**Kick-off memo: small autonomous underwater vehicle with gripper**

A university team enters pool contests for untethered robots and needs a vehicle that works alone underwater. Its tasks change every year, so both flanks need free fixing points for tools we can't foresee. We build two a year. We are a small machining and 3D-printing shop: our lathe takes only short work, and no mould would pay. Cost matters, but this is a middle-priced product; a lost run costs the team more than a better part.

**Where it works**
- Fresh-water pools to 25 °C and 10 m deep, IP68.
- It travels in a crate with 1,200 x 450 x 500 mm inside, whatever position its tools are in.
- Two people lift it in and out by hand: 23 kg at most.

**What it must do**
- Drive ahead and astern, rise and sink, pitch and yaw under control, and roll through two full turns. Moving sideways is not required.
- Grip upright rods of 20 to 40 mm and carry 0.5 kg.
- Carry a golf ball (42.7 mm, 46 g) at the nose and release it on command, while it still sees ahead.
- See the floor below it, and see what it grips.
- Find the bearing of a 37.5 kHz pinger, and tell ahead from astern.

**Power and safety**
- 1.2 hours at an average of 150 W, from 14.8 V packs, which suit the team's chargers. Packs are charged outside the vehicle, and changing them must not disturb tools or cameras.
- A diver must be able to stop every drive with one pull from any side. The computer stays on to keep its log, and undoing the stop must not restart anything.
- With the power off, it must float up by itself.

# The design

## What the pool asks of the hull

At 10 m the water presses with 0.1 MPa. On a seal of 149 mm that is 0.1 × 17,400 mm² = 1.7 kN, which pushes each cap inward on to the tube's end. The caps therefore need screws only against pressure from inside. A relief valve opens at 0.03 MPa, so four radial M4 screws share 0.52 kN.

Displacement matters more than strength. A closed cylinder of 190 x 600 mm displaces 17 litres, so the vehicle has to weigh about 20 kg anyway. A light hull would only be filled up with ballast. I spend that weight on a thick plastic wall, 21 mm, which takes blind M4 threads anywhere. Hoop stress is 0.1 × 95 / 21 = 0.45 MPa. The thinnest places are 4 mm, under the stop key's well and the handles' screw holes.

| Choice | Taken | Alternative, and why it loses |
|---|---|---|
| Hull | Acetal tube, 190 outside, 148 bore | Aluminium, same outside, 5 mm wall: π × 185 × 5 × 600 mm³ is 4.7 kg, about half the acetal tube. The saving returns as ballast, and 5 mm has no depth for blind threads, so every tool needs a clamp band |
| Thrusters | Four vertical, two fore-and-aft | Four angled horizontal and two vertical: moves sideways, but two verticals can't give both roll and pitch |
| Motors | Flooded, no shaft seal | Dry motor with a shaft seal: six more seals to wear and leak |
| Jaws | Two, geared together, 17° each | One moving jaw: must swing about 34° for the same opening, and pushes the rod aside |
| Stop | Magnet key and reed contact through the wall | Switch with a shaft through the hull: one more moving seal |

## Six thrusters for five motions

Each motor gives 0.027 N m/A × 14 A = 0.38 N m at its peak. I estimate 38 N from a 72 mm ducted propeller, still to be tested. The vertical four stand 146 mm from the centreline and 197 mm ahead of and behind their common middle.

| Motion | At full thrust |
|---|---|
| Ahead | 2 × 38 = 76 N |
| Heave | 4 × 38 = 152 N |
| Roll | 152 × 0.146 = 22 N m |
| Pitch | 152 × 0.197 = 30 N m |
| Yaw | 76 × 0.151 = 11 N m |

The centre of gravity should lie only about 11 mm under the centre of buoyancy (estimate, foam counted). The hull then rights itself with at most 20 × 9.81 × 0.011 = 2.2 N m, and the thrusters roll it over easily even if they push less in reverse. The price is that it relies on its controller to stay level.

The magnet ring runs 0.5 mm outside the stator. The 4 mm shaft turns in plastic bushes that water lubricates. Vents through can and hub let air out of an upright motor, so that the upper bush gets water. The saddle's screws lie clear of hub and arms, so a tested thruster goes on and off whole.

## Gripping a standing rod

The gripper hangs under the middle of the hull. Its vee is 9 mm from mid-length, so a load hardly changes the trim. The jaws point aft and turn about upright pivots: the vehicle backs on to a rod.

| Axis | Needs | Has |
|---|---|---|
| Jaws | 4.9 N along the rod | 1.1 N m × 40/18 × 0.9 = 2.2 N m, shared by two jaws: 17 N each at 66 mm |
| Nose scoop | about 0.1 kg × 9.81 × 0.12 m = 0.12 N m | 1.1 N m rated, 3.4 N m stalled |

In a 120° vee, 17 N a jaw presses the four rubber faces with 39 N in all. At a friction of 0.5 that holds 19 N, nearly four times the payload. The vees seat rods of 15 to 48 mm.

Pushed with 76 N at jaw height, the two 52 x 10 legs see 76 × 123 / (2 × 4,507 mm³) = 1 MPa at their roots, in their strong direction.

## Eyes and ears around the tools

The scoop's cheeks end 33 mm from the centreline. Two front cameras sit at 39 mm, so each looks past its own side, and the scoop is clear. A fisheye lens in a dome under the belly sees the floor and, over the gear cover, the vee.

Half a wavelength at 37.5 kHz is 1,480 / 37,500 / 2 = 19.7 mm. Each pair of hydrophones stands 17 mm apart sideways and 9 mm fore and aft, a baseline of 19.2 mm. The two baselines cross, which tells ahead from astern.

## One end opens

Boards, packs and front cameras hang on the stern cap as one tray. The bow's seven leads end in a blind-mate plug, which connects as the tray slides home. Two guide pins, 150° apart, stop a tray that is turned wrongly before the plug meets. Spare thruster cable is tied in a bundle behind the stern; with two releasable ties undone, the tray comes out far enough to change packs.

Two packs of 8 Ah feed an 80 A fuse, a contactor and a fuse block. The key's magnet holds the reed shut. Pulled from any side, the key tips out of its short cone and the contactor drops all eight drives. The computer is fed from ahead of the contactor. The control board must arm again before anything moves.

## Making two a year

| Pieces | Material | Process |
|---|---|---|
| Hull tube | Acetal | Bought turned and bored, as our lathe is too short; sawn and milled here |
| Cap flanges, rear plate | Aluminium 6061 | Turned, then drilled |
| Window | Acrylic | Milled from cast sheet, whose faces seal as cast |
| Window ring | Aluminium 5052 | Laser-cut and bent |
| Handles, heave saddles | Acetal | Milled |
| Surge plates, gripper foot, jaws | Aluminium 6061 | Milled; pivots and servo holes in one set-up |
| Ducts, motor bases, nose cones | ASA | Printed |
| Propellers | Resin | Printed, in two hands |
| Rotor cans | Stainless 430 | Turned in one chucking |
| Legs, nose frame, guards, clamps | PETG | Printed; legs and nose frame with their layers along the load |
| Scoop | Acrylic | Laser-cut, tabbed and cemented |
| Tray discs and shelves | Acetal | Laser-cut |
| Trim weights | Mild steel | Milled, painted |
| Float blocks | Closed-cell PVC foam, 100 kg/m³ | Milled |
| Cradle | Plywood, stainless bar | Sawn and screwed |

Servos, stators, magnets, cameras, hydrophones, penetrators, speed controllers and computer are bought.

Assembly starts with tested thrusters on the tube. Then come the bow cap, the tray from the stern, a vacuum test, and the outside fittings, gripper and nose scoop. Cables are tied last, and trimming in water ends the job.

## Verdict against the brief

| Target | Verdict |
|---|---|
| 1,200 x 450 x 500 mm | Met: about 1,070 x 388 x 435, scoop open and cable loops counted |
| 23 kg | Met: 20 kg, two handles |
| 10 m, IP68 | To be tested. O-rings are squeezed 20 to 24%; the 10 mm window sees 1.26 × 0.1 × (57/10)² = 4 MPa, more beside its holes |
| 25 °C water | To be tested; I expect the computer's heat sink at 65 °C |
| Five motions, two rolls | To be tested; the torque is ample |
| Rods of 20 to 40 mm, 0.5 kg | Met for diameter and load: 15 to 48 mm, 19 N of grip. Open for height: a gripped rod can stand only about 115 mm above the jaws before it meets the legs' screws under the hull. One that stands more than about 45 mm above them can catch the spare cable under the stern when the vehicle backs on to it, so the vehicle must sink over it with open jaws, or that cable must be tied up higher. The team must tell us how tall its rods stand. The crate lets the legs grow by 500 - 435 = 65 mm at most; for taller rods the gripper must move out beyond an end of the hull |
| Golf ball, view ahead | Met: 60 mm between the cheeks, and about 2 mm of play fore and aft. A roll can't free the ball: the servo's cradle lies 10 mm behind and 23 mm above the front wall's edge, a gap of √(10² + 23²) = 25 mm |
| View of floor and grip | Met for the grip and for the floor below and ahead: the vee lies 133 mm aft of the lens and 77 mm lower, 60° from straight down, and a 170° lens sees to 85°. The gripper hides the floor under and behind itself; if a task needs that view, a second camera must go aft of the legs, which we have to ask the team |
| Pinger bearing | To be tested |
| 1.2 h at 150 W | To be tested with new packs: 237 Wh × 0.8 / 150 W = 1.26 h, only 5% to spare. Aged packs will fall short: a pair that holds less than 150 W × 1.2 h / 0.8 = 225 Wh must be replaced |
| Packs out without disturbing tools or cameras | Met for the tools and the belly camera, as only the stern opens. Missed for the front cameras: they slide out with the tray, though nothing on them is undone. They must move to the bow cap, with their leads through a larger blind-mate plug. Still to be worked out are a carrier on the bow flange, room for the cameras' own plugs, which are 25 mm long and now reach through the tray's front disc, and a plug with pins for two more USB leads |
| Diver's stop | Met by the circuit; the key's pull, about 12 N, to be tested |
| Floats with power off | To be tested. Without foam I expect 0.1 to 0.2 kg of lift, set with the weights, and a dense load of 0.5 kg in the jaws would sink it. Two foam blocks high on the hull displace 0.55 litres and weigh 0.07 kg with their screws, which adds 0.48 kg. Loaded, at least 0.1 + 0.48 - 0.5 = 0.08 kg is left. Leaving off weights instead would let the stern sink, as most sit at the bow. The vertical thrusters have to hold the empty vehicle down, which costs some running time |
| Free fixing points | Met: six M4 holes in each flank |
| Middle price | Not costed: before release, bought units, material and our hours must be added up and compared with what the team can pay |

Trade-offs I accept:
- It can't move sideways.
- The servo guard hangs below the jaws, so things lying flat on the floor are out of reach.
- Six motors at peak draw 84 A, above the main fuse, so the control board limits their sum to 70 A, enough for five at full thrust. That leaves 10 A for servos and computer.
- The tool servos have no brake.
- It doesn't stand by itself, and 20 kg could tip on to someone's feet. So we deliver a cradle with each vehicle: two plywood sides, 420 mm apart and joined at their feet, and two 12 mm bars that pass through the handles and lie in notches, their tops 430 mm above the ground. The vehicle hangs from them with its gripper 25 mm clear, and 66 mm of each grip stays free for a hand.

For the buyer: the model that follows doesn't yet have the moved cameras, and they hold up its release, as do the costing and the team's answers on rod height and floor view. The cradle is built apart from the vehicle and isn't drawn; no vehicle leaves us without it.

design.py (build123d, millimetres) builds the pieces and their assembly, and ends with product, the parts list, where each made piece names the folder of its shop programs. Its other words: bodies: what moves as one, the first standing still; joins: how the copies of a body hold; joints: a tree, each at 0 in the pose drawn; flexible: thin and springy; stops: copies that meet at the end of a range; couples: gears, screws, belts and cables; cables: drawn only; order: each copy with the way it comes from, and how far; show: about six seconds of the product at work; stands: false if it is held, hung or bolted down; comes_out: pulls right out; yearly: how many are made in a year; spec: the ratings, loads, sizes and flows of such a product; drives: what moves each axis; tools: tool points with their payload; balances: it walks, flies, swims or balances. Part 1 of 4:

FILE: design.py
"""Contest AUV: one acetal pressure hull with six ducted thrusters, a nose claw, a belly gripper and four hydrophones.

Hull coordinates: x runs aft from the tube's front face, -y is port, z is up from the hull's axis.
Angles round the hull count from starboard over the top.
"""
import math

from build123d import *


AXIS_Z = 268  # hull axis above the gripper's lowest face
SIDES = (-1, 1)  # port, starboard
PITCH = {2.5: 0.45, 3: 0.5, 4: 0.7}
CLEAR = {2.5: 2.9, 3: 3.4, 4: 4.5}
COUNTERBORE = {3: 6.2, 4: 7.6}
INSERT_L, INSERT_D = {3: 4, 4: 6}, {3: 4, 4: 5}  # heat-set
COUNTERSINK = 7  # for ISO 10642 M3
BREAK, BEVEL = 0.5, 1  # chamfers of turned pieces

# Hull tube
HULL_D, HULL_L = 190, 600
HULL_R = HULL_D / 2
HULL_BORE = 148  # the tube is ordered turned and bored to size, 148 +0.4 and straight within 0.5; leaves 0.2 kg of lift in fresh water, cables counted, before the foam adds its own
SEAT_D, SEAT_L = 149, 36  # O-ring seat, H8
MOUTH_D, MOUTH_L = 151, 14  # takes the O-rings past the screw holes
LEAD_IN = 30  # degrees
RAMP_R = 10  # the seat runs out into the bore on this radius, 18 degrees at most, and lifts the tray's discs
HULL_THREAD, HULL_DRILL = 11.2, 13  # depths of the blind M4 holes
LOCK_X, LOCK_R, LOCKS = 8, 87, 4  # radial cap screws: from the end, seat radius, count
LOCK_OFFSET = 5  # the keel's screw stands aside, so that a cap fits one way only
PRY_ANGLES, PRY_W, PRY_DEEP = (45, 225), 10, 3  # slots in both end faces take a screwdriver under the cap's lip
NOTCH_W, NOTCH_L, NOTCH_CORNER, NOTCHES = 20, 18, 6, 8
SPARE_X, SPARE_SINK = (18, 170, 188, 388, 406, 568), 5.5  # spare holes in each flank
GROOVE_X, GROOVE_Z, GROOVE_W, GROOVE_FLOOR = (397, 577), -51, 6, 75

# Caps; with the vent plug open and its four screws out, a cap is levered off at its two slots: 380 N at the lip is 55 N by hand
CAP_D, LIP_T = 156, 4
SPIGOT_L, SPIGOT_PLAY = 34, 0.2
FLANGE_BORE, FLANGE_ROOM, FLANGE_STEP = 114, 137, 14
SEAL_CORD, SEAL_ROOT, SEAL_W, SEAL_Z = 3.55, 143.3, 4.8, (20.5, 28)  # ISO 3601 piston grooves, squeeze 20 %; the rings are drawn stretched
FACE_CORD, FACE_SEAL_D, FACE_W, FACE_DEEP = 2.5, 122.5, 3.3, 1.9
CAP_SCREW_R, CAP_SCREWS, CAP_SCREW_START = 68.5, 8, 22.5
FLANGE_THREAD, FLANGE_DRILL = 9.6, 11.4
PLATE_T, PLATE_SINK, WINDOW_T = 8, 3, 10
RING_T, RING_BORE, RING_BEND = 3, 118, 3
LUG_Y, LUG_Z, LUG_W, LUG_REACH, LUG_HOLES, LUG_RELIEF = 62, 4, 20, 40, (19, 34), 3
DOWEL_D, DOWEL_L, DOWEL_BORE, DOWEL_PROUD = 4, 8, 3.98, 2.2  # a pin in each spigot clocks its cap to the screw holes within 0.1 degree
DOWEL_ANGLE, DOWEL_Z, KEYWAY_W, KEYWAY_L, KEYWAY_LEAD = 135, 9, 4.2, 12, 1  # its slot lies in the tube's mouth, outside the seals
PORT_D = 10.2  # for M10 x 1 penetrators
REAR_PORTS = [(45, 90 + 40 * k) for k in range(9)] + [(19, 90 + 120 * k) for k in range(3)]  # radius, angle
FRONT_PORTS = [(44, 20 + 35 * k) for k in range(5)] + [(17, 45), (17, 135)]  # above the cameras
PENETRATOR_L, PENETRATOR_STUD, POTTING = 17, 18, 5  # the potting starts 5 inside each end

# Handles
HANDLE_X, HANDLE_R, HANDLE_T = (104, 496), 71, 12
HANDLE_FOOT, HANDLE_CENTRE = 91, 96  # heights of its underside and of the arch's centre
GRIP_L, GRIP_H, GRIP_Z, GRIP_CORNER = 78, 26, 123.5, 7
HANDLE_EDGE, HANDLE_SLOT = 2, HANDLE_T + 0.4
HANDLE_SCREW_X, HANDLE_SCREW_SEAT = 52, 20.5

# Thrusters; their z runs from the nose cone to the tail cone, their x to the foot
HEAVE_X, HEAVE_Y, HEAVE_Z = (89, 483), 146, -3
SURGE_X, SURGE_Y = 286, 151
DUCT_R, DUCT_EXIT_R, DUCT_BORE_R, DUCT_HALF = 42.5, 40.5, 37, 22
HUB_R, TAIL_Z, TAIL_TIP, NOSE_TIP = 18, 13.5, 37, -61
VANES, VANE_T = 4, 2.4
FOOT_X, FOOT_W, FOOT_PITCH = 51, 28, 19  # four M3 on a 19 square
ARM_END, ARM_W, ARM_TOP, ARM_SCREW_Z, ARM_SCREW_SEAT = 39.6, 8, -13, -18, 41.3
BASE_Z, BASE_WEB, BASE_RIM = -33, 4, -16
TUBE_D, TUBE_TOP, BUSH_D, BUSH_FLANGE_T = 10, 3, 5.5, 0.75
STATOR_D, STATOR_Z, STATOR_L, STATOR_TEETH, COIL_END = 25, -14.5, 13, 9, 2
CAN_D, CAN_BORE, CAN_Z, CAN_FLOOR, CAN_TOP = 33, 29, -15, 3.85, 8  # the can's wall carries the magnet's flux
MAGNET_BORE, MAGNET_L = 26, 15
SHAFT_D, SHAFT_L, SHAFT_BORE = 4, 50, 3.97  # the shaft is 0.03 tight in the can
COLLAR_D, COLLAR_BORE, COLLAR_L, COLLAR_Z = 10, 4.03, 6, -39.85
PROP_R, PROP_PITCH, PROP_Z, PROP_TOP, BLADES, PROP_SCREW_R = 36.2, 70, -4, 11, 3, 10
BLADE = ((14, 22, 3.2), (26, 29, 2.4), (37, 21, 1.6))  # radius, chord, thickness
VENT_D, VENT_R, VENT_ANGLES = 4, 7.5, (60, 120, 240, 300)  # through the can's floor and the hub: air leaves an upright motor, and water reaches stator and bush
FLOOD_D, FLOOD_SLOT, FLOOD_SLOTS = 5, 4, 4  # water enters the nose cone's tip, cools collar and thrust bush, and leaves by slots under the base, as trapped air does
CONE_SCREW_R, CONE_SEAT, LEAD_R, LEAD_HOLE, LEAD_LEAN = 12, 5, 10.6, 7.5, 30
SADDLE_T, SADDLE_W, SADDLE_L, SADDLE_CORNER, SADDLE_SINK = 8, 60, 76, 6, 5
SADDLE_HOLES = [(a * 32, b * 24) for a in SIDES for b in SIDES]  # beside hub and arms, so that a thruster goes on and off whole
PLATE_HALF, PLATE_FRONT, TAIL_HOLE, TAIL_W = 19, 32, -65, 12  # a surge thruster's plate has a narrow tail
PLATE_HOLES = [*[(26.5, s * 13.5) for s in SIDES], (TAIL_HOLE, 0)]  # ahead of the duct and behind the cone
SADDLE_FLAT, SURGE_FLAT = SADDLE_W + 0.4, (SURGE_X - PLATE_FRONT - 1, SURGE_X - TAIL_HOLE + TAIL_W / 2 + 1)  # flats on the hull

# Underwater servo, standard size
SERVO_L, SERVO_W, SERVO_UP, SERVO_DOWN, SERVO_NOSE = 40.4, 20, 10, 26.7, 10.1
SERVO_EARS, SERVO_EAR_T, SERVO_BOSS = 54.5, 2.5, 11.6
SERVO_MID = SERVO_NOSE - SERVO_L / 2
SERVO_HOLES = [(SERVO_MID + a * 49.5 / 2, b * 5) for a in SIDES for b in SIDES]
SPLINE_D, SPLINE_ROOT, SPLINE_TEETH, SPLINE_Z, SPLINE_TOP = 5.9, 5.3, 25, 11.9, 17.7  # 25T servo spline
SPLINE_PLAY = 0.02
HORN_D, HORN_TOP, HORN_PCD = 20, 19.5, 14
SERVO_LEAD_Z = -22

# Nose claw
CLAW_X, CLAW_Z, CLAW_SERVO_TILT, CLAW_OPEN = -178, 64, 35, 75
MAST_X, MAST_LEAN, MAST_T = -139.5, 12, 8
MAST = ((14, -27), (16, 8), (32, 18), (32, 61))  # half width, height
YOKE_T, YOKE_ARM = 8, ((-26, -8), (-26, 16), (-72, 27), (-86, 27), (-86, -8))
DECK_Z, DECK_T = 18, 9
CRADLE_T, CRADLE_POST, CRADLE_END = 4, 9, 27
CLEAR_T, SCOOP_Y, TAB_W, TAB_PLAY = 3, 30, 14, 0.3  # clear sheet; the cheeks' inner faces
CHEEK = ((30, -45), (44.5, -113), (-8, -101), (-24, -45))  # from the pivot: rear top, rear bottom, front bottom, front top
CHEEK_BOSS, WALL_INSET = 12, 5
BACK_W, BACK_Z, BACK_SCREWS = 58, (-49, 18), (-18, 4)

# Legs and gripper
LEG_X, LEG_W, LEG_Y, LEG_T, LEG_END, LEG_SEAT = 306, 52, 49, 10, -235, -101
LEG_SCREW_X, LEG_SCREW_Y = 15, 15
LEG_TIE_X, LEG_TIE_Z, LEG_TIE_D = -21, (11, 34), 3  # two holes beside one edge, from the leg's end
LEG_SLOT_W, LEG_SLOT_L = 13, 90  # the starboard leg is forked
FOOT_TOP, FOOT_T, FOOT_FRONT, FOOT_HALF, FOOT_FLARE = -228, 12, 181, 26, 258
FORK_X, FORK_HALF, FOOT_CORNER = 274, 30, 6
RELIEF_X, RELIEF = 262, 2  # the fork is lower, so that jaws which sag in their bushes pass over it
SERVO_RECESS, ROOM_CORNER, REBATE_Y = 3, 2.8, LEG_Y - LEG_T - 0.1
RECESS_L = SERVO_EARS + 3  # the screws' heads overhang the servo's ears: the recess takes them too, so that they clamp the ears
MODULE, BACKLASH, PINION_TEETH, SECTOR_TEETH, JAW_TEETH = 1.5, 0.15, 18, 40, 20
JAW_X, JAW_T, JAW_Z, JAW_L, JAW_W, JAW_OPEN = 243, 6, -227, 97, 9, 17
JAW_Y = MODULE * JAW_TEETH / 2
JAW_GAP, JAW_BUSH_D = 0.5, 8
VEE_X, VEE_DEEP, VEE_FLANK, VEE_BACK = 66, 8, 30, 16.5  # seats rods of 15 to 48, and the tips take thinner ones; depths are from the pads' closing line
JAW_PAD, JAW_PAD_START = (14, JAW_T, 2), 1.5  # rubber: 17 N a jaw holds 19 N along a wet rod
MESH = MODULE * (PINION_TEETH + SECTOR_TEETH) / 2
MESH_ANGLE = 180 - math.degrees(math.asin(JAW_Y / MESH))  # from the port jaw's pivot to the pinion
PINION_X, PINION_T = JAW_X + MESH * math.cos(math.radians(MESH_ANGLE)), 6
PIVOT_D, PIVOT_L = 6, 8  # shoulder screws
GUARD_X, GUARD_HALF, GUARD_WALL, GUARD_FLOOR = (FOOT_FRONT, 251), 22, 2.5, 1.5
GUARD_SCREWS = [(x, s * 17) for x in (190, 228) for s in SIDES]
GUARD_SEAT, GUARD_SLOTS = 6, (204, 219)
COVER_H, COVER_ROOF, COVER_WALL_END, COVER_SEAT = 15, 2, 226, 7  # the black cover over the gears
COVER_SCREWS = GUARD_SCREWS[:2]
COVER_DIPS, COVER_DIP, COVER_DIP_R, COVER_EDGE = (211, 231), 3, 5, 3  # two troughs across the roof part it into three humps

# Hydrophones
BOOM_ANGLE, BOOM_R, BOOM_D, BOOM_X = 26, 116, 14, (-70, 143)  # the angle is from the keel
BOOM_SCREW_X, BOOM_SINK, BOOM_TAP = (20, 65), 1.2, (10.2, 12)
BOOM_SADDLE_X, BOOM_SADDLE_W, BOOM_TONGUE = (2, 80), 14, -41
HYDRO_D, HYDRO_PITCH, HYDRO_DROP = 15, 17, 14
HYDRO_STAGGER = 9  # each pair's outer element stands aft: two crossed baselines of 19.2, under half a wavelength at 37.5 kHz, tell ahead from astern
HYDRO_TIP, HYDRO_HEAD, HYDRO_BODY, HYDRO_BOOT = -122, 19, 92, 60
HYDRO_SHOULDER, HYDRO_SHANK = 51, 13  # the shoulder stops on a step in the clamp
CLAMP_X, CLAMP_L, CLAMP_HALF, CLAMP_SCREW_Y, CLAMP_SLIT, CLAMP_EAR = -73, 15, 26, 21.5, 1.2, 6

# Downward camera
BRACKET = ((126, -88), (126, -96), (146, -118), (200, -118), (199, -114), (182, -105), (176, -105), (166, -98), (163, -88))
BRACKET_HALF, BRACKET_SCREW_X, BRACKET_SCREW_Y, BRACKET_SEAT = 22, 143, 11, -101
POD_X, POD_Z, POD_D, POD_L, POD_NOSE_D, POD_NOSE_L = 176, -118, 32, 26, 28, 2
POD_BORE, POD_LENS_BORE, POD_WALL, POD_LEAD = 24, 14, 3, 1.5
POD_MOUTH_D, POD_MOUTH_L = 25, 6.5  # takes the O-ring past the screw holes
# A fisheye lens at the centre of a dome keeps its field under water: it sees the floor below and ahead, and over the gear cover the jaws' vee, 60 degrees aft, and what comes into it
DOME_D, DOME_WALL, DOME_SKIRT, DOME_SEAT = 24, 2, 3, 24.2  # the dome is cemented into the nose
LENS_D, LENS_BULGE = 13, 4
LID_T, LID_SPIGOT, LID_SCREW_R, LID_SEAT, POD_SCREW_Z, LID_HOLE = 2, 14, 8, 5, -5.5, 6
LID_D, LID_NECK_D = POD_BORE - 0.1, POD_MOUTH_D - 0.1
LID_TAP, LID_SIDE_TAP = (6, 7.5), (5.5, 7)  # depths of thread and drill
POD_SEAL_Z, POD_SEAL_ROOT, POD_SEAL_W = -12.5, 20.8, 2.65

# Trim weights
WEIGHT_T, WEIGHT_SEAT, WEIGHT_CORNER, WEIGHT_EDGE = 9, 5, 8, 2.5
BOW_WEIGHT, BOW_WEIGHTS = (38, 34), ((24, 41), (65, 44), (107, 41), (147, 50))  # x, degrees under the axis
KEEL_WEIGHT, KEEL_WEIGHTS = (54, 30), (216, 362, 420)

# Float blocks: with them it floats up with a dense load of 0.5 kg in the jaws
FLOAT, FLOAT_T, FLOAT_X, FLOAT_ANGLE = (200, 60), 22, 295, 45  # the angle is from the top; they lie lower than the stop key's head
FLOAT_SCREW_X, FLOAT_SEAT, FLOAT_WASHER = 70, 9, (4.3, 12, 1)  # large washers spare the foam

# Stop key
HOLDER_X, HOLDER_HALF, HOLDER_FLAT, HOLDER_BASE, HOLDER_TOP = (222, 295), 15, 93, 99.4, 110
HOLDER_BLOCK_X, HOLDER_BLOCK_HALF, HOLDER_SCREWS, EYE_X, EYE_Z = 238, 11, (230, 258), 244, 119
HOLDER_LAND = (HOLDER_X[0] - 1, HOLDER_X[1] + 1)
KEY_X, KEY_HEAD_D, KEY_HEAD, KEY_EDGE, KEY_EYE, KEY_EYE_D = 281, 24, 11, 1.5, 6, 4
KEY_L, KEY_TAPER, KEY_PLAY = 8, 30, 0.3  # a short cone, which tips out of its seat under a pull from any side
KEY_TIP_R = KEY_HEAD_D / 2 - KEY_L * math.tan(math.radians(KEY_TAPER))
KEY_MAGNET, KEY_POCKET, KEY_POTTING = (12, 10), 12.1, 0.8  # epoxy covers the magnet
WELL_D, WELL_FLOOR, SEAT_FLOOR = 12.4, 78, 1
POLE_D, POLE_L = 12, 22.6  # a soft magnetic pin in the well: the magnet holds on to it with 12 N, and it leads the flux down to the reed

# Tray
TRAY_D, TRAY_T, HEAT_T, TRAY_PLAY = 146, 5, 3, 0.4
DISC_X = (51, 286)  # front faces
HEAT_X = HULL_L - SPIGOT_L - HEAT_T
TIE_R, TIE_L, TIE_TUBE, TIE_WALL = 61.5, 550, 6, 0.8
SHELF_Z, SHELF_W, SHELF_TAB, FRONT_TAB_Y, REAR_TAB_Y = 4, 138, 16, 24, 52
SHELF_TOP = SHELF_Z + TRAY_T
STANDOFF, STANDOFF_STUD, STANDOFF_AF, STANDOFF_DEPTH, STANDOFF_NECK = 8, 6, 5.5, 6, 0.75
BOARD_T, BOARD_CORNER = 1.6, 3
ACOUSTIC_X, ACOUSTIC_SIZE = 108, (76, 70)
COMPUTER_X, COMPUTER_SIZE, COMPUTER_HOLES = 232, (100, 78), (86, 58)  # it lies across the shelf, sockets forward
SINK_Y, SINK_TOP, FAN, FAN_PITCH = 8.5, 25, (40, 40, 10), 32  # blown, the sink is 22 K above the hull's air, which is 18 K above the water
CONTROL_X, CONTROL_SIZE = 140, (90, 80)
POWER_X, POWER_SIZE = 342, (90, 98)
BOARD_INSET = 4.5  # of the mounting holes
IMU_X, FUSE_AT, FEED_FUSE_AT, CONTACTOR_AT, BUS_X = 240, (431, -20), (440, -47), (436, 24), 512
FUSE, FEED_FUSE, CONTACTOR, BUS = (68, 26, 24), (34, 14, 18), (32, 32, 32), (96, 40, 30)  # FUSE takes a MIDI fuse, 41 long on M5 studs 30 apart, with its lugs
FUSE_STUDS, EAR_REACH = 30, 5
FIX_PITCH = 44  # the two screws of the attitude unit, feed fuse, contactor and connectors
FUSE_PITCH, BUS_PITCH = FUSE[0] + 2 * EAR_REACH, BUS[0] + 2 * EAR_REACH
PACK_PLUG, PACK_PLUGS = (34, 16, 13), [(380, s * 60) for s in SIDES]
BOW_PLUG, BOW_PLUG_Z, BOW_NOSE, BOW_WIPE = (34, 16, 13), 41, (30, 8, 10), 8  # the bow's leads plug in by themselves as the tray slides home
BRIDGE_X, BRIDGE_T, BRIDGE_LEG, BRIDGE_SEAT = 30, 5, 11, 26  # carries the plug on the bow flange
GUIDE_R, GUIDE_ANGLES, GUIDE_HOLE = 62.5, (105, 255), 10.6  # two pins on the bow flange: turned wrongly, the tray stops on them 50 from home; they have set it within 0.3 degree at 38, before its spigot enters
GUIDE_D, GUIDE_L, GUIDE_TIP_D, GUIDE_NOSE, GUIDE_STUD, GUIDE_BAR_Z, GUIDE_BAR_D = 10, 87, 3, 12, 16, 20, 3  # a bar through the cross hole tightens a pin on its stud
LOOP_X, LOOP_Z = (14.5, 41), -46  # the bow's leads hang in a service loop between the cameras
PACK, PACK_X, PAD_T, STRAP_X, STRAP_W = (170, 46, 39), 412, 3, (366, 483), 16  # PACK_X trims the hull level
PACK_STOP, PACK_STOP_T, PACK_STOP_RIB, PACK_STOP_SCREW_X, PACK_PLAY = (28, 40, 30), 4, 3, 10, 1  # a bracket at each end takes both packs, 400 N at 30 g; they come out sideways
CAMERA_Y, CAMERA_Z, CAMERA_PITCH = 39, -20, 20  # two cameras: each looks straight ahead past its side of the claw
CAMERA_PLUG, CAMERA_SLOT = (12.4, 6.5, 25), (24, 10)  # USB-C plug
REED_Y, REED_Z, REED_PITCH = 10, 58, 20  # one blade lies under the pole, 4 mT along it; centred, the reed would stay open
ESC, ESC_ENDS, ESC_Y, ESC_Z = (30, 16, 6), 2, 27, (33, -20, 14)  # stern, bow and surge thrusters
ESC_CLAMP_Z, ESC_CLAMP_W, ESC_CLAMP_T = (47, -3, -34), 8, 3
COMPUTER_SOCKETS, SOCKET_Y, SOCKET_H, SOCKET_PLUG = (-31, -15.5, 0, 15.5, 31), -38.5, 14, (13, 35, 9)  # supply, three USB, network
PLUG_H, PIN_PITCH = 7, {"VH": 3.96, "XH": 2.5}  # JST headers
# Each two-wire lead of the power board has a plug of its own width, wired on its outer ways: in another's socket, even pushed on askew, it closes no circuit
TWO_WIRE = {"battery": ("VH", 2), "switch": ("VH", 3), "computer": ("VH", 4), "drives": ("VH", 5), "coil": ("XH", 2), "reed": ("XH", 3)}  # series, ways
PLUGS = {  # the middle of each socket on its board, and the way that its row of pins runs
    "power": {"battery": (38, -28, 90), "switch": (38, -14, 90), "drives": (38, 12, 90), "coil": (38, 28, 90), "reed": (-21, 43, 0), "computer": (-38, -31, 90), "link": (-38, 8, 90)},
    "control": {"link": (38, -13, 90), "controllers": (38, 17, 90), "claw servo": (-38, -20, 90), "acoustic": (-38, 0, 90), "jaw servo": (-38, 20, 90),
                "computer": (22, -34, 0), "attitude": (6, -34, 0), "depth": (23.25, 34, 0), "leak": (9, 34, 0)},
    "acoustic": {**{f"hydrophone {n + 1}": (-31, 12 * n - 18, 90) for n in range(4)}, "control": (0, 29, 0)},
}

# Cable ties and the plug that is tied up with the spare cable
SERVICE_PLUG_L = 34
FLANK_BUNDLE, KEEL_BUNDLE, STERN_BUNDLE, BOOM_BUNDLE = 11, 17.2, 23.4, 18
EYE_TIE, EYE_HEAD, EYE_HOLE, EYE_T = (3.6, 1.2), (8.8, 4.6, 6.4), 4.4, 1.8  # ties with a screw eye hold the cables on the hull: no span has the slack to reach a propeller
FLANK_EYES = ((354, 214, 0), (354, 326, 180), (190, 321, 180), (28, 334, 205))  # x, angle round the hull, turn about the screw: both flanks, then aft and ahead of the starboard bow thruster
KEEL_EYE = (576, 279.3, 0)
HANK_TIE, STERN_TIE = (604, 0, -109), (708, 0, -61)
THIN_TIE, THIN_HEAD, TOOL_LEAD = (2.5, 1), (5, 3.6, 4.7), 3.5  # thin ties hold the tools' leads on booms, leg and yoke
BOOM_TIE_X, YOKE_TIE_X, YOKE_TIE_Z = 130, -60, 31
HANK, HANK_AT, HANK_TILT = (90, 32), (656, -94), 25

UP = (Align.CENTER, Align.CENTER, Align.MIN)
DOWN = (Align.CENTER, Align.CENTER, Align.MAX)


def polar(r, angle):
    return r * math.cos(math.radians(angle)), r * math.sin(math.radians(angle))


def frame(origin, z_dir, x_dir=None):
    return Plane(origin=origin, z_dir=z_dir, x_dir=x_dir).location


def radial(x, angle, r=HULL_R):
    """A place on the hull: its z points outward, its x aft."""
    return frame((x, *polar(r, angle)), (0, *polar(1, angle)), (1, 0, 0))


def under(x, y, z=None):
    """A place that looks down; on the hull's skin, if no height is given."""
    return frame((x, y, -math.sqrt(HULL_R**2 - y**2) if z is None else z), (0, 0, -1), (1, 0, 0))


def corners(length, width):
    return [(a * length / 2, b * width / 2) for a in SIDES for b in SIDES]


def board_holes(size):
    return corners(size[0] - 2 * BOARD_INSET, size[1] - 2 * BOARD_INSET)


def block(x, y, z, mode=Mode.ADD):
    """A box between three pairs of coordinates."""
    with Locations((sum(x) / 2, sum(y) / 2, sum(z) / 2)):
        Box(abs(x[1] - x[0]), abs(y[1] - y[0]), abs(z[1] - z[0]), mode=mode)


def turned(*points, mode=Mode.ADD):
    """A profile of (radius, z), revolved about z."""
    with BuildSketch(Plane.XZ) as profile:
        Polygon(*points, align=None)
    revolve(profile.sketch, axis=Axis.Z, mode=mode)


def tapped_hole(d, thread, drilled):
    Hole(d / 2, thread)
    Hole((d - PITCH[d]) / 2, drilled)


def insert_hole(d):
    Cylinder(INSERT_D[d] / 2, INSERT_L[d] + 3, align=DOWN, mode=Mode.SUBTRACT)


def screw_seat(d, head_room, grip):
    """A counterbore above the present places and a clearance hole below them."""
    Cylinder(COUNTERBORE[d] / 2, head_room, align=UP, mode=Mode.SUBTRACT)
    Cylinder(CLEAR[d] / 2, grip, align=DOWN, mode=Mode.SUBTRACT)


def hull_room(x=0):
    """Makes a fitting's back hollow to the hull."""
    with Locations((x, 0, 0)):
        Cylinder(HULL_R, HULL_L, rotation=(0, 90, 0), mode=Mode.SUBTRACT)


# Places in hull coordinates that several pieces share
HEAVE = [frame((x, s * HEAVE_Y, HEAVE_Z), (0, 0, 1), (0, -s, 0)) for x in HEAVE_X for s in SIDES]
SURGE = [frame((SURGE_X, s * SURGE_Y, 0), (-1, 0, 0), (0, -s, 0)) for s in SIDES]
SADDLE_ON_THRUSTER = frame((FOOT_X + SADDLE_T, 0, 0), (-1, 0, 0), (0, 0, 1))
SADDLE_TAPS = [t * SADDLE_ON_THRUSTER * Pos(*p) for ts, ps in ((HEAVE, SADDLE_HOLES), (SURGE, PLATE_HOLES)) for t in ts for p in ps]
HANDLE_TAPS = [radial(x + s * HANDLE_SCREW_X, 90, HANDLE_FOOT) for x in HANDLE_X for s in SIDES]
HOLDER_TAPS = [radial(x, 90, HOLDER_FLAT) for x in HOLDER_SCREWS]
BOW_TAPS = [radial(x, 270 + s * (90 - a)) for s in SIDES for x, a in BOW_WEIGHTS]
KEEL_TAPS = [radial(x, 270) for x in KEEL_WEIGHTS]
FLOAT_TAPS = [radial(FLOAT_X + a * FLOAT_SCREW_X, 90 + s * FLOAT_ANGLE) for s in SIDES for a in SIDES]
BOOM_TAPS = [radial(x, 270 + s * BOOM_ANGLE) for s in SIDES for x in BOOM_SCREW_X]
LEG_TAPS = [under(LEG_X + a * LEG_SCREW_X, s * LEG_SCREW_Y) for s in SIDES for a in SIDES]
BRACKET_TAPS = [under(BRACKET_SCREW_X, s * BRACKET_SCREW_Y) for s in SIDES]
SPARE_TAPS = [radial(x, a) for a in (0, 180) for x in SPARE_X]
EYE_TAPS = [radial(x, a) * Rot(Z=turn) for x, a, turn in (*FLANK_EYES, KEEL_EYE)]
HULL_TAPS = SADDLE_TAPS + HANDLE_TAPS + HOLDER_TAPS + BOW_TAPS + KEEL_TAPS + FLOAT_TAPS + BOOM_TAPS + LEG_TAPS + BRACKET_TAPS + SPARE_TAPS + EYE_TAPS
LOCK_TAPS = [Rot(Z=a) * frame(((MOUTH_D - SPIGOT_PLAY) / 2, LOCK_OFFSET * (a == 270), LOCK_X), (1, 0, 0)) for a in range(0, 360, 360 // LOCKS)]
TUBE_ENDS = [frame((0, 0, 0), (1, 0, 0), (0, 1, 0)), frame((HULL_L, 0, 0), (-1, 0, 0), (0, -1, 0))]  # their z points into the tube
LOCK_SEATS = [end * at * Pos(Z=LOCK_R - (MOUTH_D - SPIGOT_PLAY) / 2) for end in TUBE_ENDS for at in LOCK_TAPS]
DOWEL = Rot(Z=DOWEL_ANGLE) * frame(((MOUTH_D - SPIGOT_PLAY) / 2, 0, DOWEL_Z), (1, 0, 0))
KEYWAY_END = (MOUTH_D - SPIGOT_PLAY) / 2 + DOWEL_PROUD
GUIDES = [polar(GUIDE_R, a) for a in GUIDE_ANGLES]
VENTS = [polar(VENT_R, a) for a in VENT_ANGLES]
CAP_HOLES = [polar(CAP_SCREW_R, CAP_SCREW_START + k * 360 / CAP_SCREWS) for k in range(CAP_SCREWS)]
TIES = [polar(TIE_R, 45 + 90 * k) for k in range(4)]
HORN_HOLES = [polar(HORN_PCD / 2, 45 + 90 * k) for k in range(4)]
CLAW_SERVO = frame((CLAW_X, HORN_TOP - SCOOP_Y, CLAW_Z), (0, -1, 0), (-polar(1, CLAW_SERVO_TILT)[0], 0, -polar(1, CLAW_SERVO_TILT)[1]))
MAST_FACE = frame((MAST_X, 0, 0), (-polar(1, MAST_LEAN)[0], 0, -polar(1, MAST_LEAN)[1]), (0, -1, 0))
RING_X = -LIP_T - WINDOW_T
FOOT_BOTTOM = FOOT_TOP - FOOT_T
BELLY_SERVO = frame((PINION_X, 0, FOOT_BOTTOM + SERVO_RECESS - SERVO_EAR_T), (0, 0, 1), (-1, 0, 0))
BELLY_SERVO_HOLES = [(PINION_X - x, y) for x, y in SERVO_HOLES]
LEG_END_HOLES = [(LEG_X + a * LEG_SCREW_X, s * (LEG_Y - LEG_T / 2)) for s in SIDES for a in SIDES]


# ---------------------------------------------------------------- pressure hull


def make_hull_tube():
    lead = (MOUTH_D - SEAT_D) / 2 / math.tan(math.radians(LEAD_IN))
    ramp = (SEAT_L + math.sqrt(RAMP_R**2 - (RAMP_R - (SEAT_D - HULL_BORE) / 2)**2), HULL_BORE / 2)
    mouth = [(BEVEL, HULL_R), (0, HULL_R - BEVEL), (0, MOUTH_D / 2 + BREAK), (BREAK, MOUTH_D / 2), (MOUTH_L, MOUTH_D / 2), (MOUTH_L + lead, SEAT_D / 2), (SEAT_L, SEAT_D / 2)]
    with BuildPart() as hull:
        with BuildSketch():
            with BuildLine():
                Polyline(*mouth)
                RadiusArc(mouth[-1], ramp, RAMP_R)
                mirror(about=Plane.YZ.offset(HULL_L / 2))
                for x, r in (mouth[0], ramp):
                    Line((x, r), (HULL_L - x, r))
            make_face()
        revolve(axis=Axis.X)
        with BuildSketch(Plane.YZ.offset(HULL_L)):  # notches round the stern: every other one takes a cap's screw
            with PolarLocations(LOCK_R + NOTCH_W / 2, NOTCHES):
                RectangleRounded(NOTCH_W, NOTCH_W, NOTCH_CORNER)
        extrude(amount=-NOTCH_L, mode=Mode.SUBTRACT)
        with Locations(*[end * Rot(Z=a) for end in TUBE_ENDS for a in PRY_ANGLES]):
            block((HULL_BORE / 2, HULL_D), (-PRY_W / 2, PRY_W / 2), (0, PRY_DEEP), Mode.SUBTRACT)
        for end in TUBE_ENDS:  # a slot for each cap's pin, with its lead-in
            mouth_of_slot = Plane(end * Rot(Z=DOWEL_ANGLE) * Pos(X=KEYWAY_END - KEYWAY_W))
            with BuildSketch(mouth_of_slot):
                SlotCenterToCenter(2 * KEYWAY_W, KEYWAY_W)
            extrude(amount=KEYWAY_L, mode=Mode.SUBTRACT)
            with BuildSketch(mouth_of_slot):
                SlotCenterToCenter(2 * KEYWAY_W, KEYWAY_W + 2 * KEYWAY_LEAD)
            extrude(amount=KEYWAY_LEAD, taper=45, mode=Mode.SUBTRACT)
        for s in SIDES:
            for x in HEAVE_X:  # flats for the saddles
                block((x - SADDLE_FLAT / 2, x + SADDLE_FLAT / 2), (s * (HEAVE_Y - FOOT_X - SADDLE_T), s * HULL_D), (-HULL_R, HULL_R), Mode.SUBTRACT)
            block(SURGE_FLAT, (s * (SURGE_Y - FOOT_X - SADDLE_T), s * HULL_D), (-HULL_R, HULL_R), Mode.SUBTRACT)
            with BuildSketch(Plane.XZ.offset(s * GROOVE_FLOOR)):
                with Locations((sum(GROOVE_X) / 2, GROOVE_Z)):
                    SlotOverall(GROOVE_X[1] - GROOVE_X[0], GROOVE_W)
            extrude(amount=s * HULL_R, mode=Mode.SUBTRACT)
        with BuildSketch(Plane.XY.offset(HANDLE_FOOT)):
            with Locations(*[(x, 0) for x in HANDLE_X]):
                SlotCenterToCenter(2 * HANDLE_R, HANDLE_SLOT)
        extrude(amount=HULL_R, mode=Mode.SUBTRACT)
        block(HOLDER_LAND, (-HULL_R, HULL_R), (HOLDER_FLAT, HULL_D), Mode.SUBTRACT)
        with Locations((KEY_X, 0, WELL_FLOOR)):
            Cylinder(WELL_D / 2, HULL_R, align=UP, mode=Mode.SUBTRACT)
        with Locations(*LOCK_SEATS):
            screw_seat(4, HULL_R - LOCK_R + 1, LOCK_R - SEAT_D / 2)
        with Locations(*HULL_TAPS):
            tapped_hole(4, HULL_THREAD, HULL_DRILL)
        with Locations(*SPARE_TAPS):
            CounterSinkHole(2, SPARE_SINK / 2, HULL_THREAD, 90)
    return hull.part


def flange_outside():
    """(radius, z) from the lip's rim to the spigot's end, without the grooves."""
    mouth, seat = (MOUTH_D - SPIGOT_PLAY) / 2, (SEAT_D - SPIGOT_PLAY) / 2
    return [(CAP_D / 2, 0), (mouth, 0), (mouth, MOUTH_L - BREAK - BEVEL), (seat, MOUTH_L - BREAK), (seat, SPIGOT_L - BEVEL), (seat - BEVEL, SPIGOT_L)]


def make_cap_flange():
    with BuildPart() as flange:
        turned((FLANGE_BORE / 2, -LIP_T), (CAP_D / 2, -LIP_T), *flange_outside(), (FLANGE_ROOM / 2, SPIGOT_L), (FLANGE_ROOM / 2, FLANGE_STEP), (FLANGE_BORE / 2, FLANGE_STEP))
        with BuildSketch(Plane.XZ):
            with Locations(*[(SEAL_ROOT / 2, z) for z in SEAL_Z]):
                Rectangle(SEAL_CORD, SEAL_W, align=(Align.MIN, Align.CENTER))
            with Locations((FACE_SEAL_D / 2, -LIP_T)):
                Rectangle(FACE_W, 2 * FACE_DEEP)
        revolve(axis=Axis.Z, mode=Mode.SUBTRACT)
        with Locations(*[(x, y, -LIP_T) for x, y in CAP_HOLES], *[(x, y, FLANGE_STEP) for x, y in TIES + GUIDES]):
            tapped_hole(4, FLANGE_THREAD, FLANGE_DRILL)
        with Locations(*LOCK_TAPS):
            tapped_hole(4, FLANGE_THREAD, FLANGE_DRILL)
        with Locations(DOWEL):
            Hole(DOWEL_BORE / 2, DOWEL_L - DOWEL_PROUD)
    return flange.part


def make_rear_plate():
    with BuildPart() as plate:
        Cylinder(CAP_D / 2, PLATE_T, align=UP)
        chamfer(plate.edges().group_by(Axis.Z)[-1], BEVEL)
        with Locations(*[(x, y, PLATE_T - PLATE_SINK) for x, y in CAP_HOLES]):
            screw_seat(4, PLATE_T, PLATE_T)
        with Locations(*[polar(*p) for p in REAR_PORTS]):
            Hole(PORT_D / 2)
    return plate.part


def make_window():
    with BuildPart() as window:
        Cylinder(CAP_D / 2, WINDOW_T, align=UP)
        with Locations(*CAP_HOLES):
            Hole(CLEAR[4] / 2)
        with Locations(*[polar(*p) for p in FRONT_PORTS]):
            Hole(PORT_D / 2)
    return window.part


def ring_face():
    """The ring's flat part, with a relief on both sides of each lug."""
    root = LUG_Y + RING_BEND
    with BuildSketch() as ring:
        Circle(CAP_D / 2)
        Circle(RING_BORE / 2, mode=Mode.SUBTRACT)
        with Locations((0, LUG_Z)):
            Rectangle(2 * root, LUG_W, mode=Mode.SUBTRACT)
        with Locations(*[(0, LUG_Z + s * (LUG_W + LUG_RELIEF) / 2) for s in SIDES]):
            SlotOverall(2 * (root + RING_T), LUG_RELIEF, mode=Mode.SUBTRACT)
        with Locations(*CAP_HOLES):
            Circle(CLEAR[4] / 2, mode=Mode.SUBTRACT)
    return ring.sketch


def make_window_ring():
    root, top = LUG_Y + RING_BEND, RING_T + RING_BEND
    face = ring_face()
    with BuildPart() as ring:
        extrude(face, amount=RING_T)
        with BuildSketch(Plane.XZ.offset(-LUG_Z)):  # the two lugs, folded forward out of the ring's middle
            with BuildLine():
                RadiusArc((root, 0), (LUG_Y - RING_T, top), top)
                Polyline((LUG_Y - RING_T, top), (LUG_Y - RING_T, LUG_REACH), (LUG_Y, LUG_REACH), (LUG_Y, top))
                RadiusArc((root, RING_T), (LUG_Y, top), RING_BEND)
                Line((root, RING_T), (root, 0))
            make_face()
            mirror(about=Plane.YZ)
        extrude(amount=LUG_W / 2, both=True)
        with Locations(*[Location((0, LUG_Z, z), (0, 90, 0)) for z in LUG_HOLES]):
            Hole(CLEAR[3] / 2, LUG_Y + 1)
    return ring.part


def handle_outline():
    rise = HANDLE_CENTRE - HANDLE_FOOT
    with BuildSketch() as outline:
        with BuildLine():
            Polyline((-HANDLE_R, rise), (-HANDLE_R, 0), (HANDLE_R, 0), (HANDLE_R, rise))
            ThreePointArc((HANDLE_R, rise), (0, rise + HANDLE_R), (-HANDLE_R, rise))
        make_face()
        with Locations((0, GRIP_Z - HANDLE_FOOT)):
            RectangleRounded(GRIP_L, GRIP_H, GRIP_CORNER, mode=Mode.SUBTRACT)
    return outline.sketch


def make_handle():
    outline = handle_outline()
    with BuildPart() as handle:
        extrude(outline, amount=HANDLE_T / 2, both=True)
        fillet([e for f in handle.faces().filter_by(Plane.XY) for e in f.inner_wires()[0].edges()], HANDLE_EDGE)
        with Locations(*[frame((s * HANDLE_SCREW_X, HANDLE_SCREW_SEAT, 0), (0, 1, 0)) for s in SIDES]):
            screw_seat(4, HANDLE_R, HANDLE_R)
    return handle.part


def make_weight(length, width):
    with BuildPart() as weight:
        with BuildSketch(Plane.XY.offset(WEIGHT_T)):
            RectangleRounded(length, width, WEIGHT_CORNER)
        extrude(amount=-2 * WEIGHT_T)
        chamfer(weight.edges().group_by(Axis.Z)[-1], WEIGHT_EDGE)
        with Locations((0, 0, -HULL_R)):
            hull_room()
        with Locations((0, 0, WEIGHT_SEAT)):
            screw_seat(4, WEIGHT_T, WEIGHT_T)
    return weight.part


def make_bow_weight():
    return make_weight(*BOW_WEIGHT)


def make_keel_weight():
    return make_weight(*KEEL_WEIGHT)


def make_float_block():
    with BuildPart() as foam:
        with BuildSketch(Plane.XY.offset(FLOAT_T)):
            RectangleRounded(*FLOAT, WEIGHT_CORNER)
        extrude(amount=-2 * FLOAT_T)
        chamfer(foam.edges().group_by(Axis.Z)[-1], WEIGHT_EDGE)
        with Locations((0, 0, -HULL_R)):
            hull_room()
        with Locations(*[(s * FLOAT_SCREW_X, 0, FLOAT_SEAT) for s in SIDES]):
            screw_seat(4, FLOAT_T, FLOAT_T)
            Cylinder(FLOAT_WASHER[1] / 2 + 0.5, FLOAT_T, align=UP, mode=Mode.SUBTRACT)
    return foam.part


def make_stop_holder():
    with BuildPart() as holder:
        with BuildSketch(Plane.XY.offset(HOLDER_FLAT)):
            with Locations((sum(HOLDER_X) / 2, 0)):
                RectangleRounded(HOLDER_X[1] - HOLDER_X[0], 2 * HOLDER_HALF, 4)
        extrude(amount=HOLDER_BASE - HOLDER_FLAT)
        with BuildSketch(Plane.XY.offset(HOLDER_BASE)):
            with Locations(((HOLDER_BLOCK_X + HOLDER_X[1]) / 2, 0)):
                RectangleRounded(HOLDER_X[1] - HOLDER_BLOCK_X, 2 * HOLDER_BLOCK_HALF, 3)
            with Locations((KEY_X, 0)):
                Circle(HOLDER_X[1] - KEY_X - 0.2)
        extrude(amount=HOLDER_TOP - HOLDER_BASE)
        with BuildSketch(Plane.YZ.offset(EYE_X)):  # eye for the lanyard
            with Locations((0, EYE_Z - 6)):
                SlotCenterToCenter(12, 10, rotation=90)
            with Locations((0, EYE_Z)):
                Circle(2.2, mode=Mode.SUBTRACT)
        extrude(amount=3, both=True)
        with Locations(*[(x, 0, HOLDER_BASE) for x in HOLDER_SCREWS]):
            screw_seat(4, HOLDER_TOP, HOLDER_TOP)
        with Locations((KEY_X, 0, HOLDER_TOP - KEY_L)):  # the key's seat, and under its floor the room for the pole
            Cone(KEY_TIP_R + KEY_PLAY, KEY_HEAD_D / 2 + KEY_PLAY, KEY_L, align=UP, mode=Mode.SUBTRACT)
            with Locations((0, 0, -SEAT_FLOOR)):
                Cylinder(WELL_D / 2, HOLDER_TOP - HOLDER_FLAT, align=DOWN, mode=Mode.SUBTRACT)
        block((KEY_X, HOLDER_X[1]), (-1, 1), (HOLDER_FLAT, HOLDER_FLAT + 1.4), Mode.SUBTRACT)  # drains the well
    return holder.part


def make_stop_key():
    head = KEY_HEAD_D / 2
    with BuildPart() as key:
        turned((0, -KEY_L), (KEY_TIP_R, -KEY_L), (head, 0), (head, KEY_HEAD - KEY_EDGE), (head - KEY_EDGE, KEY_HEAD), (0, KEY_HEAD))
        with Locations((0, 0, -KEY_L)):
            Hole(KEY_POCKET / 2, KEY_MAGNET[1] + KEY_POTTING)
        with Locations(Location((0, 0, KEY_EYE), (0, 90, 0))):
            Hole(KEY_EYE_D / 2)
    return key.part


def make_key_pole():
    return make_sleeve(0, POLE_D, POLE_L)


# ---------------------------------------------------------------- thruster


def make_thruster_duct():
    h = DUCT_HALF
    with BuildPart() as duct:
        with BuildSketch(Plane.XZ):
            with BuildLine():  # a Kort nozzle: round lip, parallel throat, slight diffuser
                Line((DUCT_R - 3.5, -h), (DUCT_R - 1, -h))
                RadiusArc((DUCT_R - 1, -h), (DUCT_R, 3 - h), -5)
                Line((DUCT_R, 3 - h), (DUCT_R, ARM_TOP))
                RadiusArc((DUCT_R, ARM_TOP), (DUCT_EXIT_R, h - 1), -290)
                Polyline((DUCT_EXIT_R, h - 1), (DUCT_EXIT_R - 0.6, h), (DUCT_EXIT_R - 2.2, h))
                RadiusArc((DUCT_EXIT_R - 2.2, h), (DUCT_BORE_R, 8), -76)
                Line((DUCT_BORE_R, 8), (DUCT_BORE_R, 7 - h))
                RadiusArc((DUCT_BORE_R, 7 - h), (DUCT_R - 3.5, -h), -13.25)
            make_face()
            with BuildLine():  # tail cone
                Polyline((0, TAIL_TIP), (0, TAIL_Z), (HUB_R - 1.5, TAIL_Z))
                RadiusArc((HUB_R - 1.5, TAIL_Z), (2.4, TAIL_TIP - 1), -52)
                RadiusArc((2.4, TAIL_TIP - 1), (0, TAIL_TIP), -3.4)
            make_face()
        revolve(axis=Axis.Z)
        for k in range(VANES):
            with BuildSketch(Plane.YZ.rotated((0, 0, 45 + k * 360 / VANES)).offset(8)):
                with Locations((0, (TAIL_Z + h) / 2)):
                    RectangleRounded(VANE_T, h - TAIL_Z, 0.6)
            extrude(amount=DUCT_EXIT_R - 9.2)
        with BuildSketch(Plane.YZ.offset(FOOT_X)):
            RectangleRounded(FOOT_W, FOOT_W, 4)
        extrude(amount=DUCT_BORE_R + 1 - FOOT_X)
        with Locations(*[frame((FOOT_X, y, z), (1, 0, 0)) for y, z in corners(FOOT_PITCH, FOOT_PITCH)]):
            insert_hole(3)
        with PolarLocations(0, 4):  # recesses for the arms
            block((HUB_R, ARM_END + 0.1), (-ARM_W / 2 - 0.2, ARM_W / 2 + 0.2), (-h - 1, ARM_TOP), Mode.SUBTRACT)
        with Locations(*ARM_SEATS):
            CounterBoreHole(1.25, 2.4, 0.01, 4)
    return duct.part


ARM_SEATS = [frame((*polar(ARM_SCREW_SEAT, a), ARM_SCREW_Z), (*polar(1, a), 0)) for a in (90, 180, 270)]
LEAD_WAY = frame((0, LEAD_R, BASE_Z), (0, polar(1, LEAD_LEAN)[1], -polar(1, LEAD_LEAN)[0]))


def make_thruster_base():
    with BuildPart() as base:
        for k in range(4):  # swept, streamlined arms
            turn = Plane.YZ.rotated((0, 0, 90 * k))
            with BuildSketch(turn.offset(HUB_R - 2)):
                with Locations((0, BASE_Z + 6.5)):
                    Ellipse(2.6, 6)
            with BuildSketch(turn.offset(DUCT_BORE_R + 0.5)):
                with Locations((0, ARM_SCREW_Z + 0.4)):
                    Ellipse(2.9, 4.2)
            loft()
        with PolarLocations(0, 4):
            block((DUCT_BORE_R, ARM_END), (-ARM_W / 2, ARM_W / 2), (-DUCT_HALF, ARM_TOP))
        floor, shoulder = BASE_Z + BASE_WEB, TUBE_D / 2 + 1.5
        turned((0, BASE_Z), (HUB_R, BASE_Z), (HUB_R, BASE_RIM), (HUB_R - 2.5, BASE_RIM), (HUB_R - 2.5, floor), (shoulder, floor), (shoulder, STATOR_Z),
               (TUBE_D / 2, STATOR_Z), (TUBE_D / 2, TUBE_TOP - 0.5), (TUBE_D / 2 - 0.5, TUBE_TOP), (0, TUBE_TOP))
        with Locations(*[(s * CONE_SCREW_R, 0, BASE_Z) for s in SIDES]):
            Cylinder(4, 12, align=UP)
            Hole(1.15, 10)
        Hole(BUSH_D / 2)
        with Locations((0, LEAD_R, BASE_Z)):
            Hole(LEAD_HOLE / 2, BASE_WEB + 0.5)
        with PolarLocations(ARM_END, 4):
            with Locations(Location((0, 0, ARM_SCREW_Z), (0, 90, 0))):
                Hole(0.85, 6)
    return base.part


def make_thruster_nose_cone():
    with BuildPart() as cone:
        with BuildSketch(Plane.XZ):
            with BuildLine():
                Polyline((0, NOSE_TIP), (0, COLLAR_Z - 10), (COLLAR_D / 2 + 1, COLLAR_Z - 3), (COLLAR_D / 2 + 1, BASE_Z), (HUB_R, BASE_Z), (HUB_R, BASE_Z - 5))
                RadiusArc((HUB_R, BASE_Z - 5), (6, NOSE_TIP + 2), 26)
                RadiusArc((6, NOSE_TIP + 2), (0, NOSE_TIP), 10)
            make_face()
        revolve(axis=Axis.Z)
        with Locations(*[frame((s * CONE_SCREW_R, 0, BASE_Z - CONE_SEAT), (0, 0, -1)) for s in SIDES]):
            screw_seat(3, 2 * HUB_R, CONE_SEAT)
        for s in SIDES:  # the counterbores open to the side
            block((s * CONE_SCREW_R, s * HUB_R), (-COUNTERBORE[3] / 2, COUNTERBORE[3] / 2), (NOSE_TIP, BASE_Z - CONE_SEAT), Mode.SUBTRACT)
        with Locations(LEAD_WAY):
            Hole(LEAD_HOLE / 2, 2 * HUB_R)
        block((-LEAD_HOLE / 2 + 0.5, LEAD_HOLE / 2 - 0.5), (HUB_R - 3.5, HUB_R), (BASE_Z - 9, BASE_Z - 3), Mode.SUBTRACT)
        Hole(FLOOD_D / 2, 1 - NOSE_TIP)
        with PolarLocations(0, FLOOD_SLOTS, 180 / FLOOD_SLOTS):
            block((0, HUB_R + 1), (-FLOOD_SLOT / 2, FLOOD_SLOT / 2), (BASE_Z - FLOOD_SLOT, BASE_Z), Mode.SUBTRACT)
    return cone.part


def make_propeller(hand):
    with BuildPart() as propeller:
        for k in range(BLADES):
            for r, chord, thick in BLADE:
                with BuildSketch(Plane.YZ.rotated((0, 0, k * 360 / BLADES)).offset(r)):
                    with Locations((0, PROP_Z)):
                        Ellipse(chord / 2, thick / 2, rotation=hand * math.degrees(math.atan(PROP_PITCH / (2 * math.pi * max(r, HUB_R)))))
            loft()
        Cylinder(PROP_R, 2 * DUCT_HALF, mode=Mode.INTERSECT)
        turned((0, CAN_Z), (HUB_R, CAN_Z), (HUB_R, PROP_TOP - 1), (HUB_R - 1, PROP_TOP), (0, PROP_TOP))
        turned((0, CAN_Z), (CAN_D / 2 + 0.6, CAN_Z), (CAN_D / 2 + 0.1, CAN_Z + 0.5), (CAN_D / 2 + 0.1, CAN_TOP), (0, CAN_TOP), mode=Mode.SUBTRACT)
        with Locations(*[(s * PROP_SCREW_R, 0) for s in SIDES]):
            Hole(CLEAR[3] / 2, PROP_TOP + 1)
        with Locations(*VENTS):
            Hole(VENT_D / 2, PROP_TOP + 1)
    return propeller.part


def make_propeller_right():
    return make_propeller(1)


def make_propeller_left():
    return make_propeller(-1)

def make_rotor_can():
    with BuildPart() as can:
        turned((SHAFT_BORE / 2, CAN_FLOOR), (CAN_BORE / 2, CAN_FLOOR), (CAN_BORE / 2, CAN_Z), (CAN_D / 2, CAN_Z), (CAN_D / 2, CAN_TOP - BREAK), (CAN_D / 2 - BREAK, CAN_TOP), (SHAFT_BORE / 2, CAN_TOP))
        with Locations(*[(s * PROP_SCREW_R, 0, CAN_TOP) for s in SIDES]):
            Hole(1.5, CAN_TOP - CAN_FLOOR + 1)
        with Locations(*VENTS):
            Hole(VENT_D / 2, CAN_TOP + 1)
    return can.part


def make_rotor_shaft():
    with BuildPart() as shaft:
        Cylinder(SHAFT_D / 2, SHAFT_L, align=DOWN)
        chamfer(shaft.edges().filter_by(GeomType.CIRCLE), BREAK)
    return shaft.part


def make_shaft_collar():
    with BuildPart() as collar:
        Cylinder(COLLAR_D / 2, COLLAR_L, align=UP)
        Hole(COLLAR_BORE / 2)
        with Locations(Location((0, 0, COLLAR_L / 2), (0, 90, 0))):
            Cylinder(1.5, COLLAR_D, align=UP, mode=Mode.SUBTRACT)
    return collar.part


def make_thruster_stator():
    with BuildPart() as stator:
        with BuildSketch(Plane.XY.offset(COIL_END)):  # the lamination stack
            Circle(STATOR_D / 2)
            with PolarLocations(STATOR_D / 2, STATOR_TEETH, 180 / STATOR_TEETH):
                Rectangle(4, 1.6, mode=Mode.SUBTRACT)
        extrude(amount=STATOR_L)
        with BuildSketch():  # the coils, dipped in epoxy
            Circle(TUBE_D / 2 + 2)
            with PolarLocations(8.6, STATOR_TEETH):
                RectangleRounded(5, 4.2, 1.2)
        extrude(amount=STATOR_L + 2 * COIL_END)
        Hole(TUBE_D / 2 + 0.05)
    return stator.part


def make_rotor_magnet():
    return make_sleeve(MAGNET_BORE, CAN_BORE - 0.1, MAGNET_L)


def saddle_holes(holes):
    with Locations(*[(x, y, SADDLE_T - SADDLE_SINK) for x, y in holes]):
        screw_seat(4, SADDLE_T, SADDLE_T)
    with Locations(*[under(x, y, 0) for x, y in corners(FOOT_PITCH, FOOT_PITCH)]):
        CounterSinkHole(CLEAR[3] / 2, COUNTERSINK / 2, counter_sink_angle=90)


def make_heave_saddle():
    with BuildPart() as saddle:
        with BuildSketch():
            RectangleRounded(SADDLE_L, SADDLE_W, SADDLE_CORNER)
        extrude(amount=SADDLE_T)
        saddle_holes(SADDLE_HOLES)
    return saddle.part


def make_surge_plate():
    half = [(PLATE_FRONT, PLATE_HALF), (-DUCT_HALF + 4, PLATE_HALF), (TAIL_HOLE + 22, TAIL_W / 2), (TAIL_HOLE - TAIL_W / 2, TAIL_W / 2)]
    with BuildPart() as plate:
        with BuildSketch() as outline:
            Polygon(*half, *[(x, -y) for x, y in half[::-1]], align=None)
            fillet(outline.vertices(), SADDLE_CORNER - 0.5)
        extrude(amount=SADDLE_T)
        saddle_holes(PLATE_HOLES)
    return plate.part


# ---------------------------------------------------------------- nose claw

CRADLE_X = (SERVO_MID - SERVO_EARS / 2 - 1.8, SERVO_MID + SERVO_EARS / 2 + 1.8)
YOKE_SEATS = [frame((RING_X - x, s * (LUG_Y + YOKE_T), LUG_Z), (0, s, 0)) for s in SIDES for x in LUG_HOLES]
CLAW_PIVOT = frame((CLAW_X, CRADLE_END, CLAW_Z), (0, 1, 0))


def make_nose_frame():
    floor, depth = SERVO_W / 2 + 0.3, HORN_TOP - SCOOP_Y - CRADLE_END
    outer, front = LUG_Y + YOKE_T, YOKE_ARM[-1][0]
    deck = [(MAST_X - 1, MAST[-1][0] - 2), (front, outer), (front + 12, outer), (front + 12, LUG_Y - 4), (MAST_X + 24, 14)]
    with BuildPart() as nose:
        with BuildSketch(Plane(MAST_FACE)):
            Polygon(*MAST, *[(-y, z) for y, z in MAST[::-1]], align=None)
        extrude(amount=-MAST_T)
        with BuildSketch(Plane.XY.offset(DECK_Z)):
            Polygon(*[(x, -y) for x, y in deck], *deck[::-1], align=None)
        extrude(amount=DECK_T)
        with BuildSketch(Plane.XZ.offset(LUG_Y), Plane.XZ.offset(-outer)):
            Polygon(*YOKE_ARM, align=None)
        extrude(amount=YOKE_T)
        with Locations(CLAW_SERVO):  # cradle: a floor, a post under each ear, and the post of the far pivot
            block(CRADLE_X, (floor, floor + CRADLE_T), (depth, 0))
            for s, end in zip(SIDES, CRADLE_X):
                block((SERVO_MID + s * (SERVO_L / 2 + 0.3), end), (-SERVO_W / 2, floor), (-CRADLE_POST - 1, 0))
            block((-7, 7), (0, floor), (depth, depth + CRADLE_POST + 1))
            with Locations((0, 0, depth)):
                Cylinder(7, CRADLE_POST + 1, align=UP)
        with BuildSketch(Plane.XZ.offset(-CRADLE_END + 1)):  # gusset between mast and cradle
            with Locations((CLAW_X, CLAW_Z)):
                Polygon((32, -19), (35, -6), (33.5, 7), (18, -3.5), align=None)
        extrude(amount=-depth - 2)
        with Locations(*[CLAW_SERVO * Pos(*p) for p in SERVO_HOLES], CLAW_PIVOT):
            insert_hole(4)
        with Locations(*[MAST_FACE * Pos(0, z) for z in BACK_SCREWS]):
            insert_hole(3)
        with Locations(*YOKE_SEATS):
            Hole(CLEAR[3] / 2, YOKE_T + 1)
    return nose.part


def scoop_wall(start, end, short):
    """The middle, length and slope of a wall that runs inside one edge of the cheeks."""
    a, b = Vector(*start), Vector(*end)
    along = (b - a).normalized()
    middle = (a + b) / 2 + Vector(along.Y, -along.X) * WALL_INSET + along * (short[0] - short[1]) / 2
    return middle, (b - a).length - sum(short), math.degrees(math.atan2(along.Y, along.X))


SCOOP_FLOOR = scoop_wall(CHEEK[1], CHEEK[2], (3, 6.5))
SCOOP_FRONT = scoop_wall(CHEEK[2], CHEEK[3], (2, 2))


def make_scoop_cheek():
    with BuildPart() as cheek:
        with BuildSketch() as outline:
            Polygon(*CHEEK[::-1], (CHEEK_BOSS, CHEEK[0][1]), (CHEEK_BOSS, 0), (-CHEEK_BOSS, 0), (-CHEEK_BOSS, CHEEK[0][1]), align=None)
            fillet(outline.vertices().filter_by_position(Axis.Y, -200, -1), 3)
            Circle(CHEEK_BOSS)
            Circle(PIVOT_D / 2 + 0.12, mode=Mode.SUBTRACT)
            with Locations(*HORN_HOLES):
                Circle(CLEAR[3] / 2, mode=Mode.SUBTRACT)
            for middle, _, slope in (SCOOP_FLOOR, SCOOP_FRONT):
                with Locations(middle):
                    Rectangle(2 * TAB_W + TAB_PLAY, CLEAR_T + TAB_PLAY, rotation=slope, mode=Mode.SUBTRACT)
        extrude(amount=CLEAR_T)
    return cheek.part


def make_scoop_wall(length):
    with BuildPart() as wall:
        with BuildSketch():
            Rectangle(length, 2 * SCOOP_Y)
            Rectangle(2 * TAB_W, 2 * (SCOOP_Y + CLEAR_T))
            with Locations(*[(0, s * SCOOP_Y / 2) for s in SIDES]):  # let the water through
                SlotOverall(length - 18, 6, mode=Mode.SUBTRACT)
        extrude(amount=CLEAR_T)
    return wall.part


def make_scoop_floor():
    return make_scoop_wall(SCOOP_FLOOR[1])


def make_scoop_front():
    return make_scoop_wall(SCOOP_FRONT[1])


def make_claw_back():
    with BuildPart() as back:
        with BuildSketch():
            with Locations((0, sum(BACK_Z) / 2)):
                RectangleRounded(BACK_W, BACK_Z[1] - BACK_Z[0], 4)
        extrude(amount=CLEAR_T)
        with Locations(*[(0, z, CLEAR_T) for z in BACK_SCREWS]):  # the heads lie flush, out of the ball's way
            CounterSinkHole(CLEAR[3] / 2, COUNTERSINK / 2, counter_sink_angle=90)
    return back.part


# ---------------------------------------------------------------- legs and gripper


def make_leg():
    inner = LEG_Y - LEG_T
    with BuildPart() as leg:
        with BuildSketch(Plane.YZ) as section:
            Polygon((inner, LEG_END), (LEG_Y, LEG_END), (LEG_Y, LEG_SEAT + 8), (inner - 7, LEG_SEAT + 13), (4, LEG_SEAT + 13), (4, LEG_SEAT), (inner, LEG_SEAT), align=None)
            fillet(section.vertices().sort_by_distance((inner, LEG_SEAT))[0], 10)
        extrude(amount=LEG_W / 2, both=True)
        hull_room()
        with Locations(*[under(s * LEG_SCREW_X, LEG_SCREW_Y, LEG_SEAT) for s in SIDES]):
            Hole(CLEAR[4] / 2, LEG_T)
        with Locations(*[under(s * LEG_SCREW_X, LEG_Y - LEG_T / 2, LEG_END) for s in SIDES]):
            insert_hole(4)
        with Locations(*[frame((LEG_TIE_X, LEG_Y, LEG_END + z), (0, 1, 0)) for z in LEG_TIE_Z]):
            Hole(LEG_TIE_D / 2, LEG_T)
    return leg.part
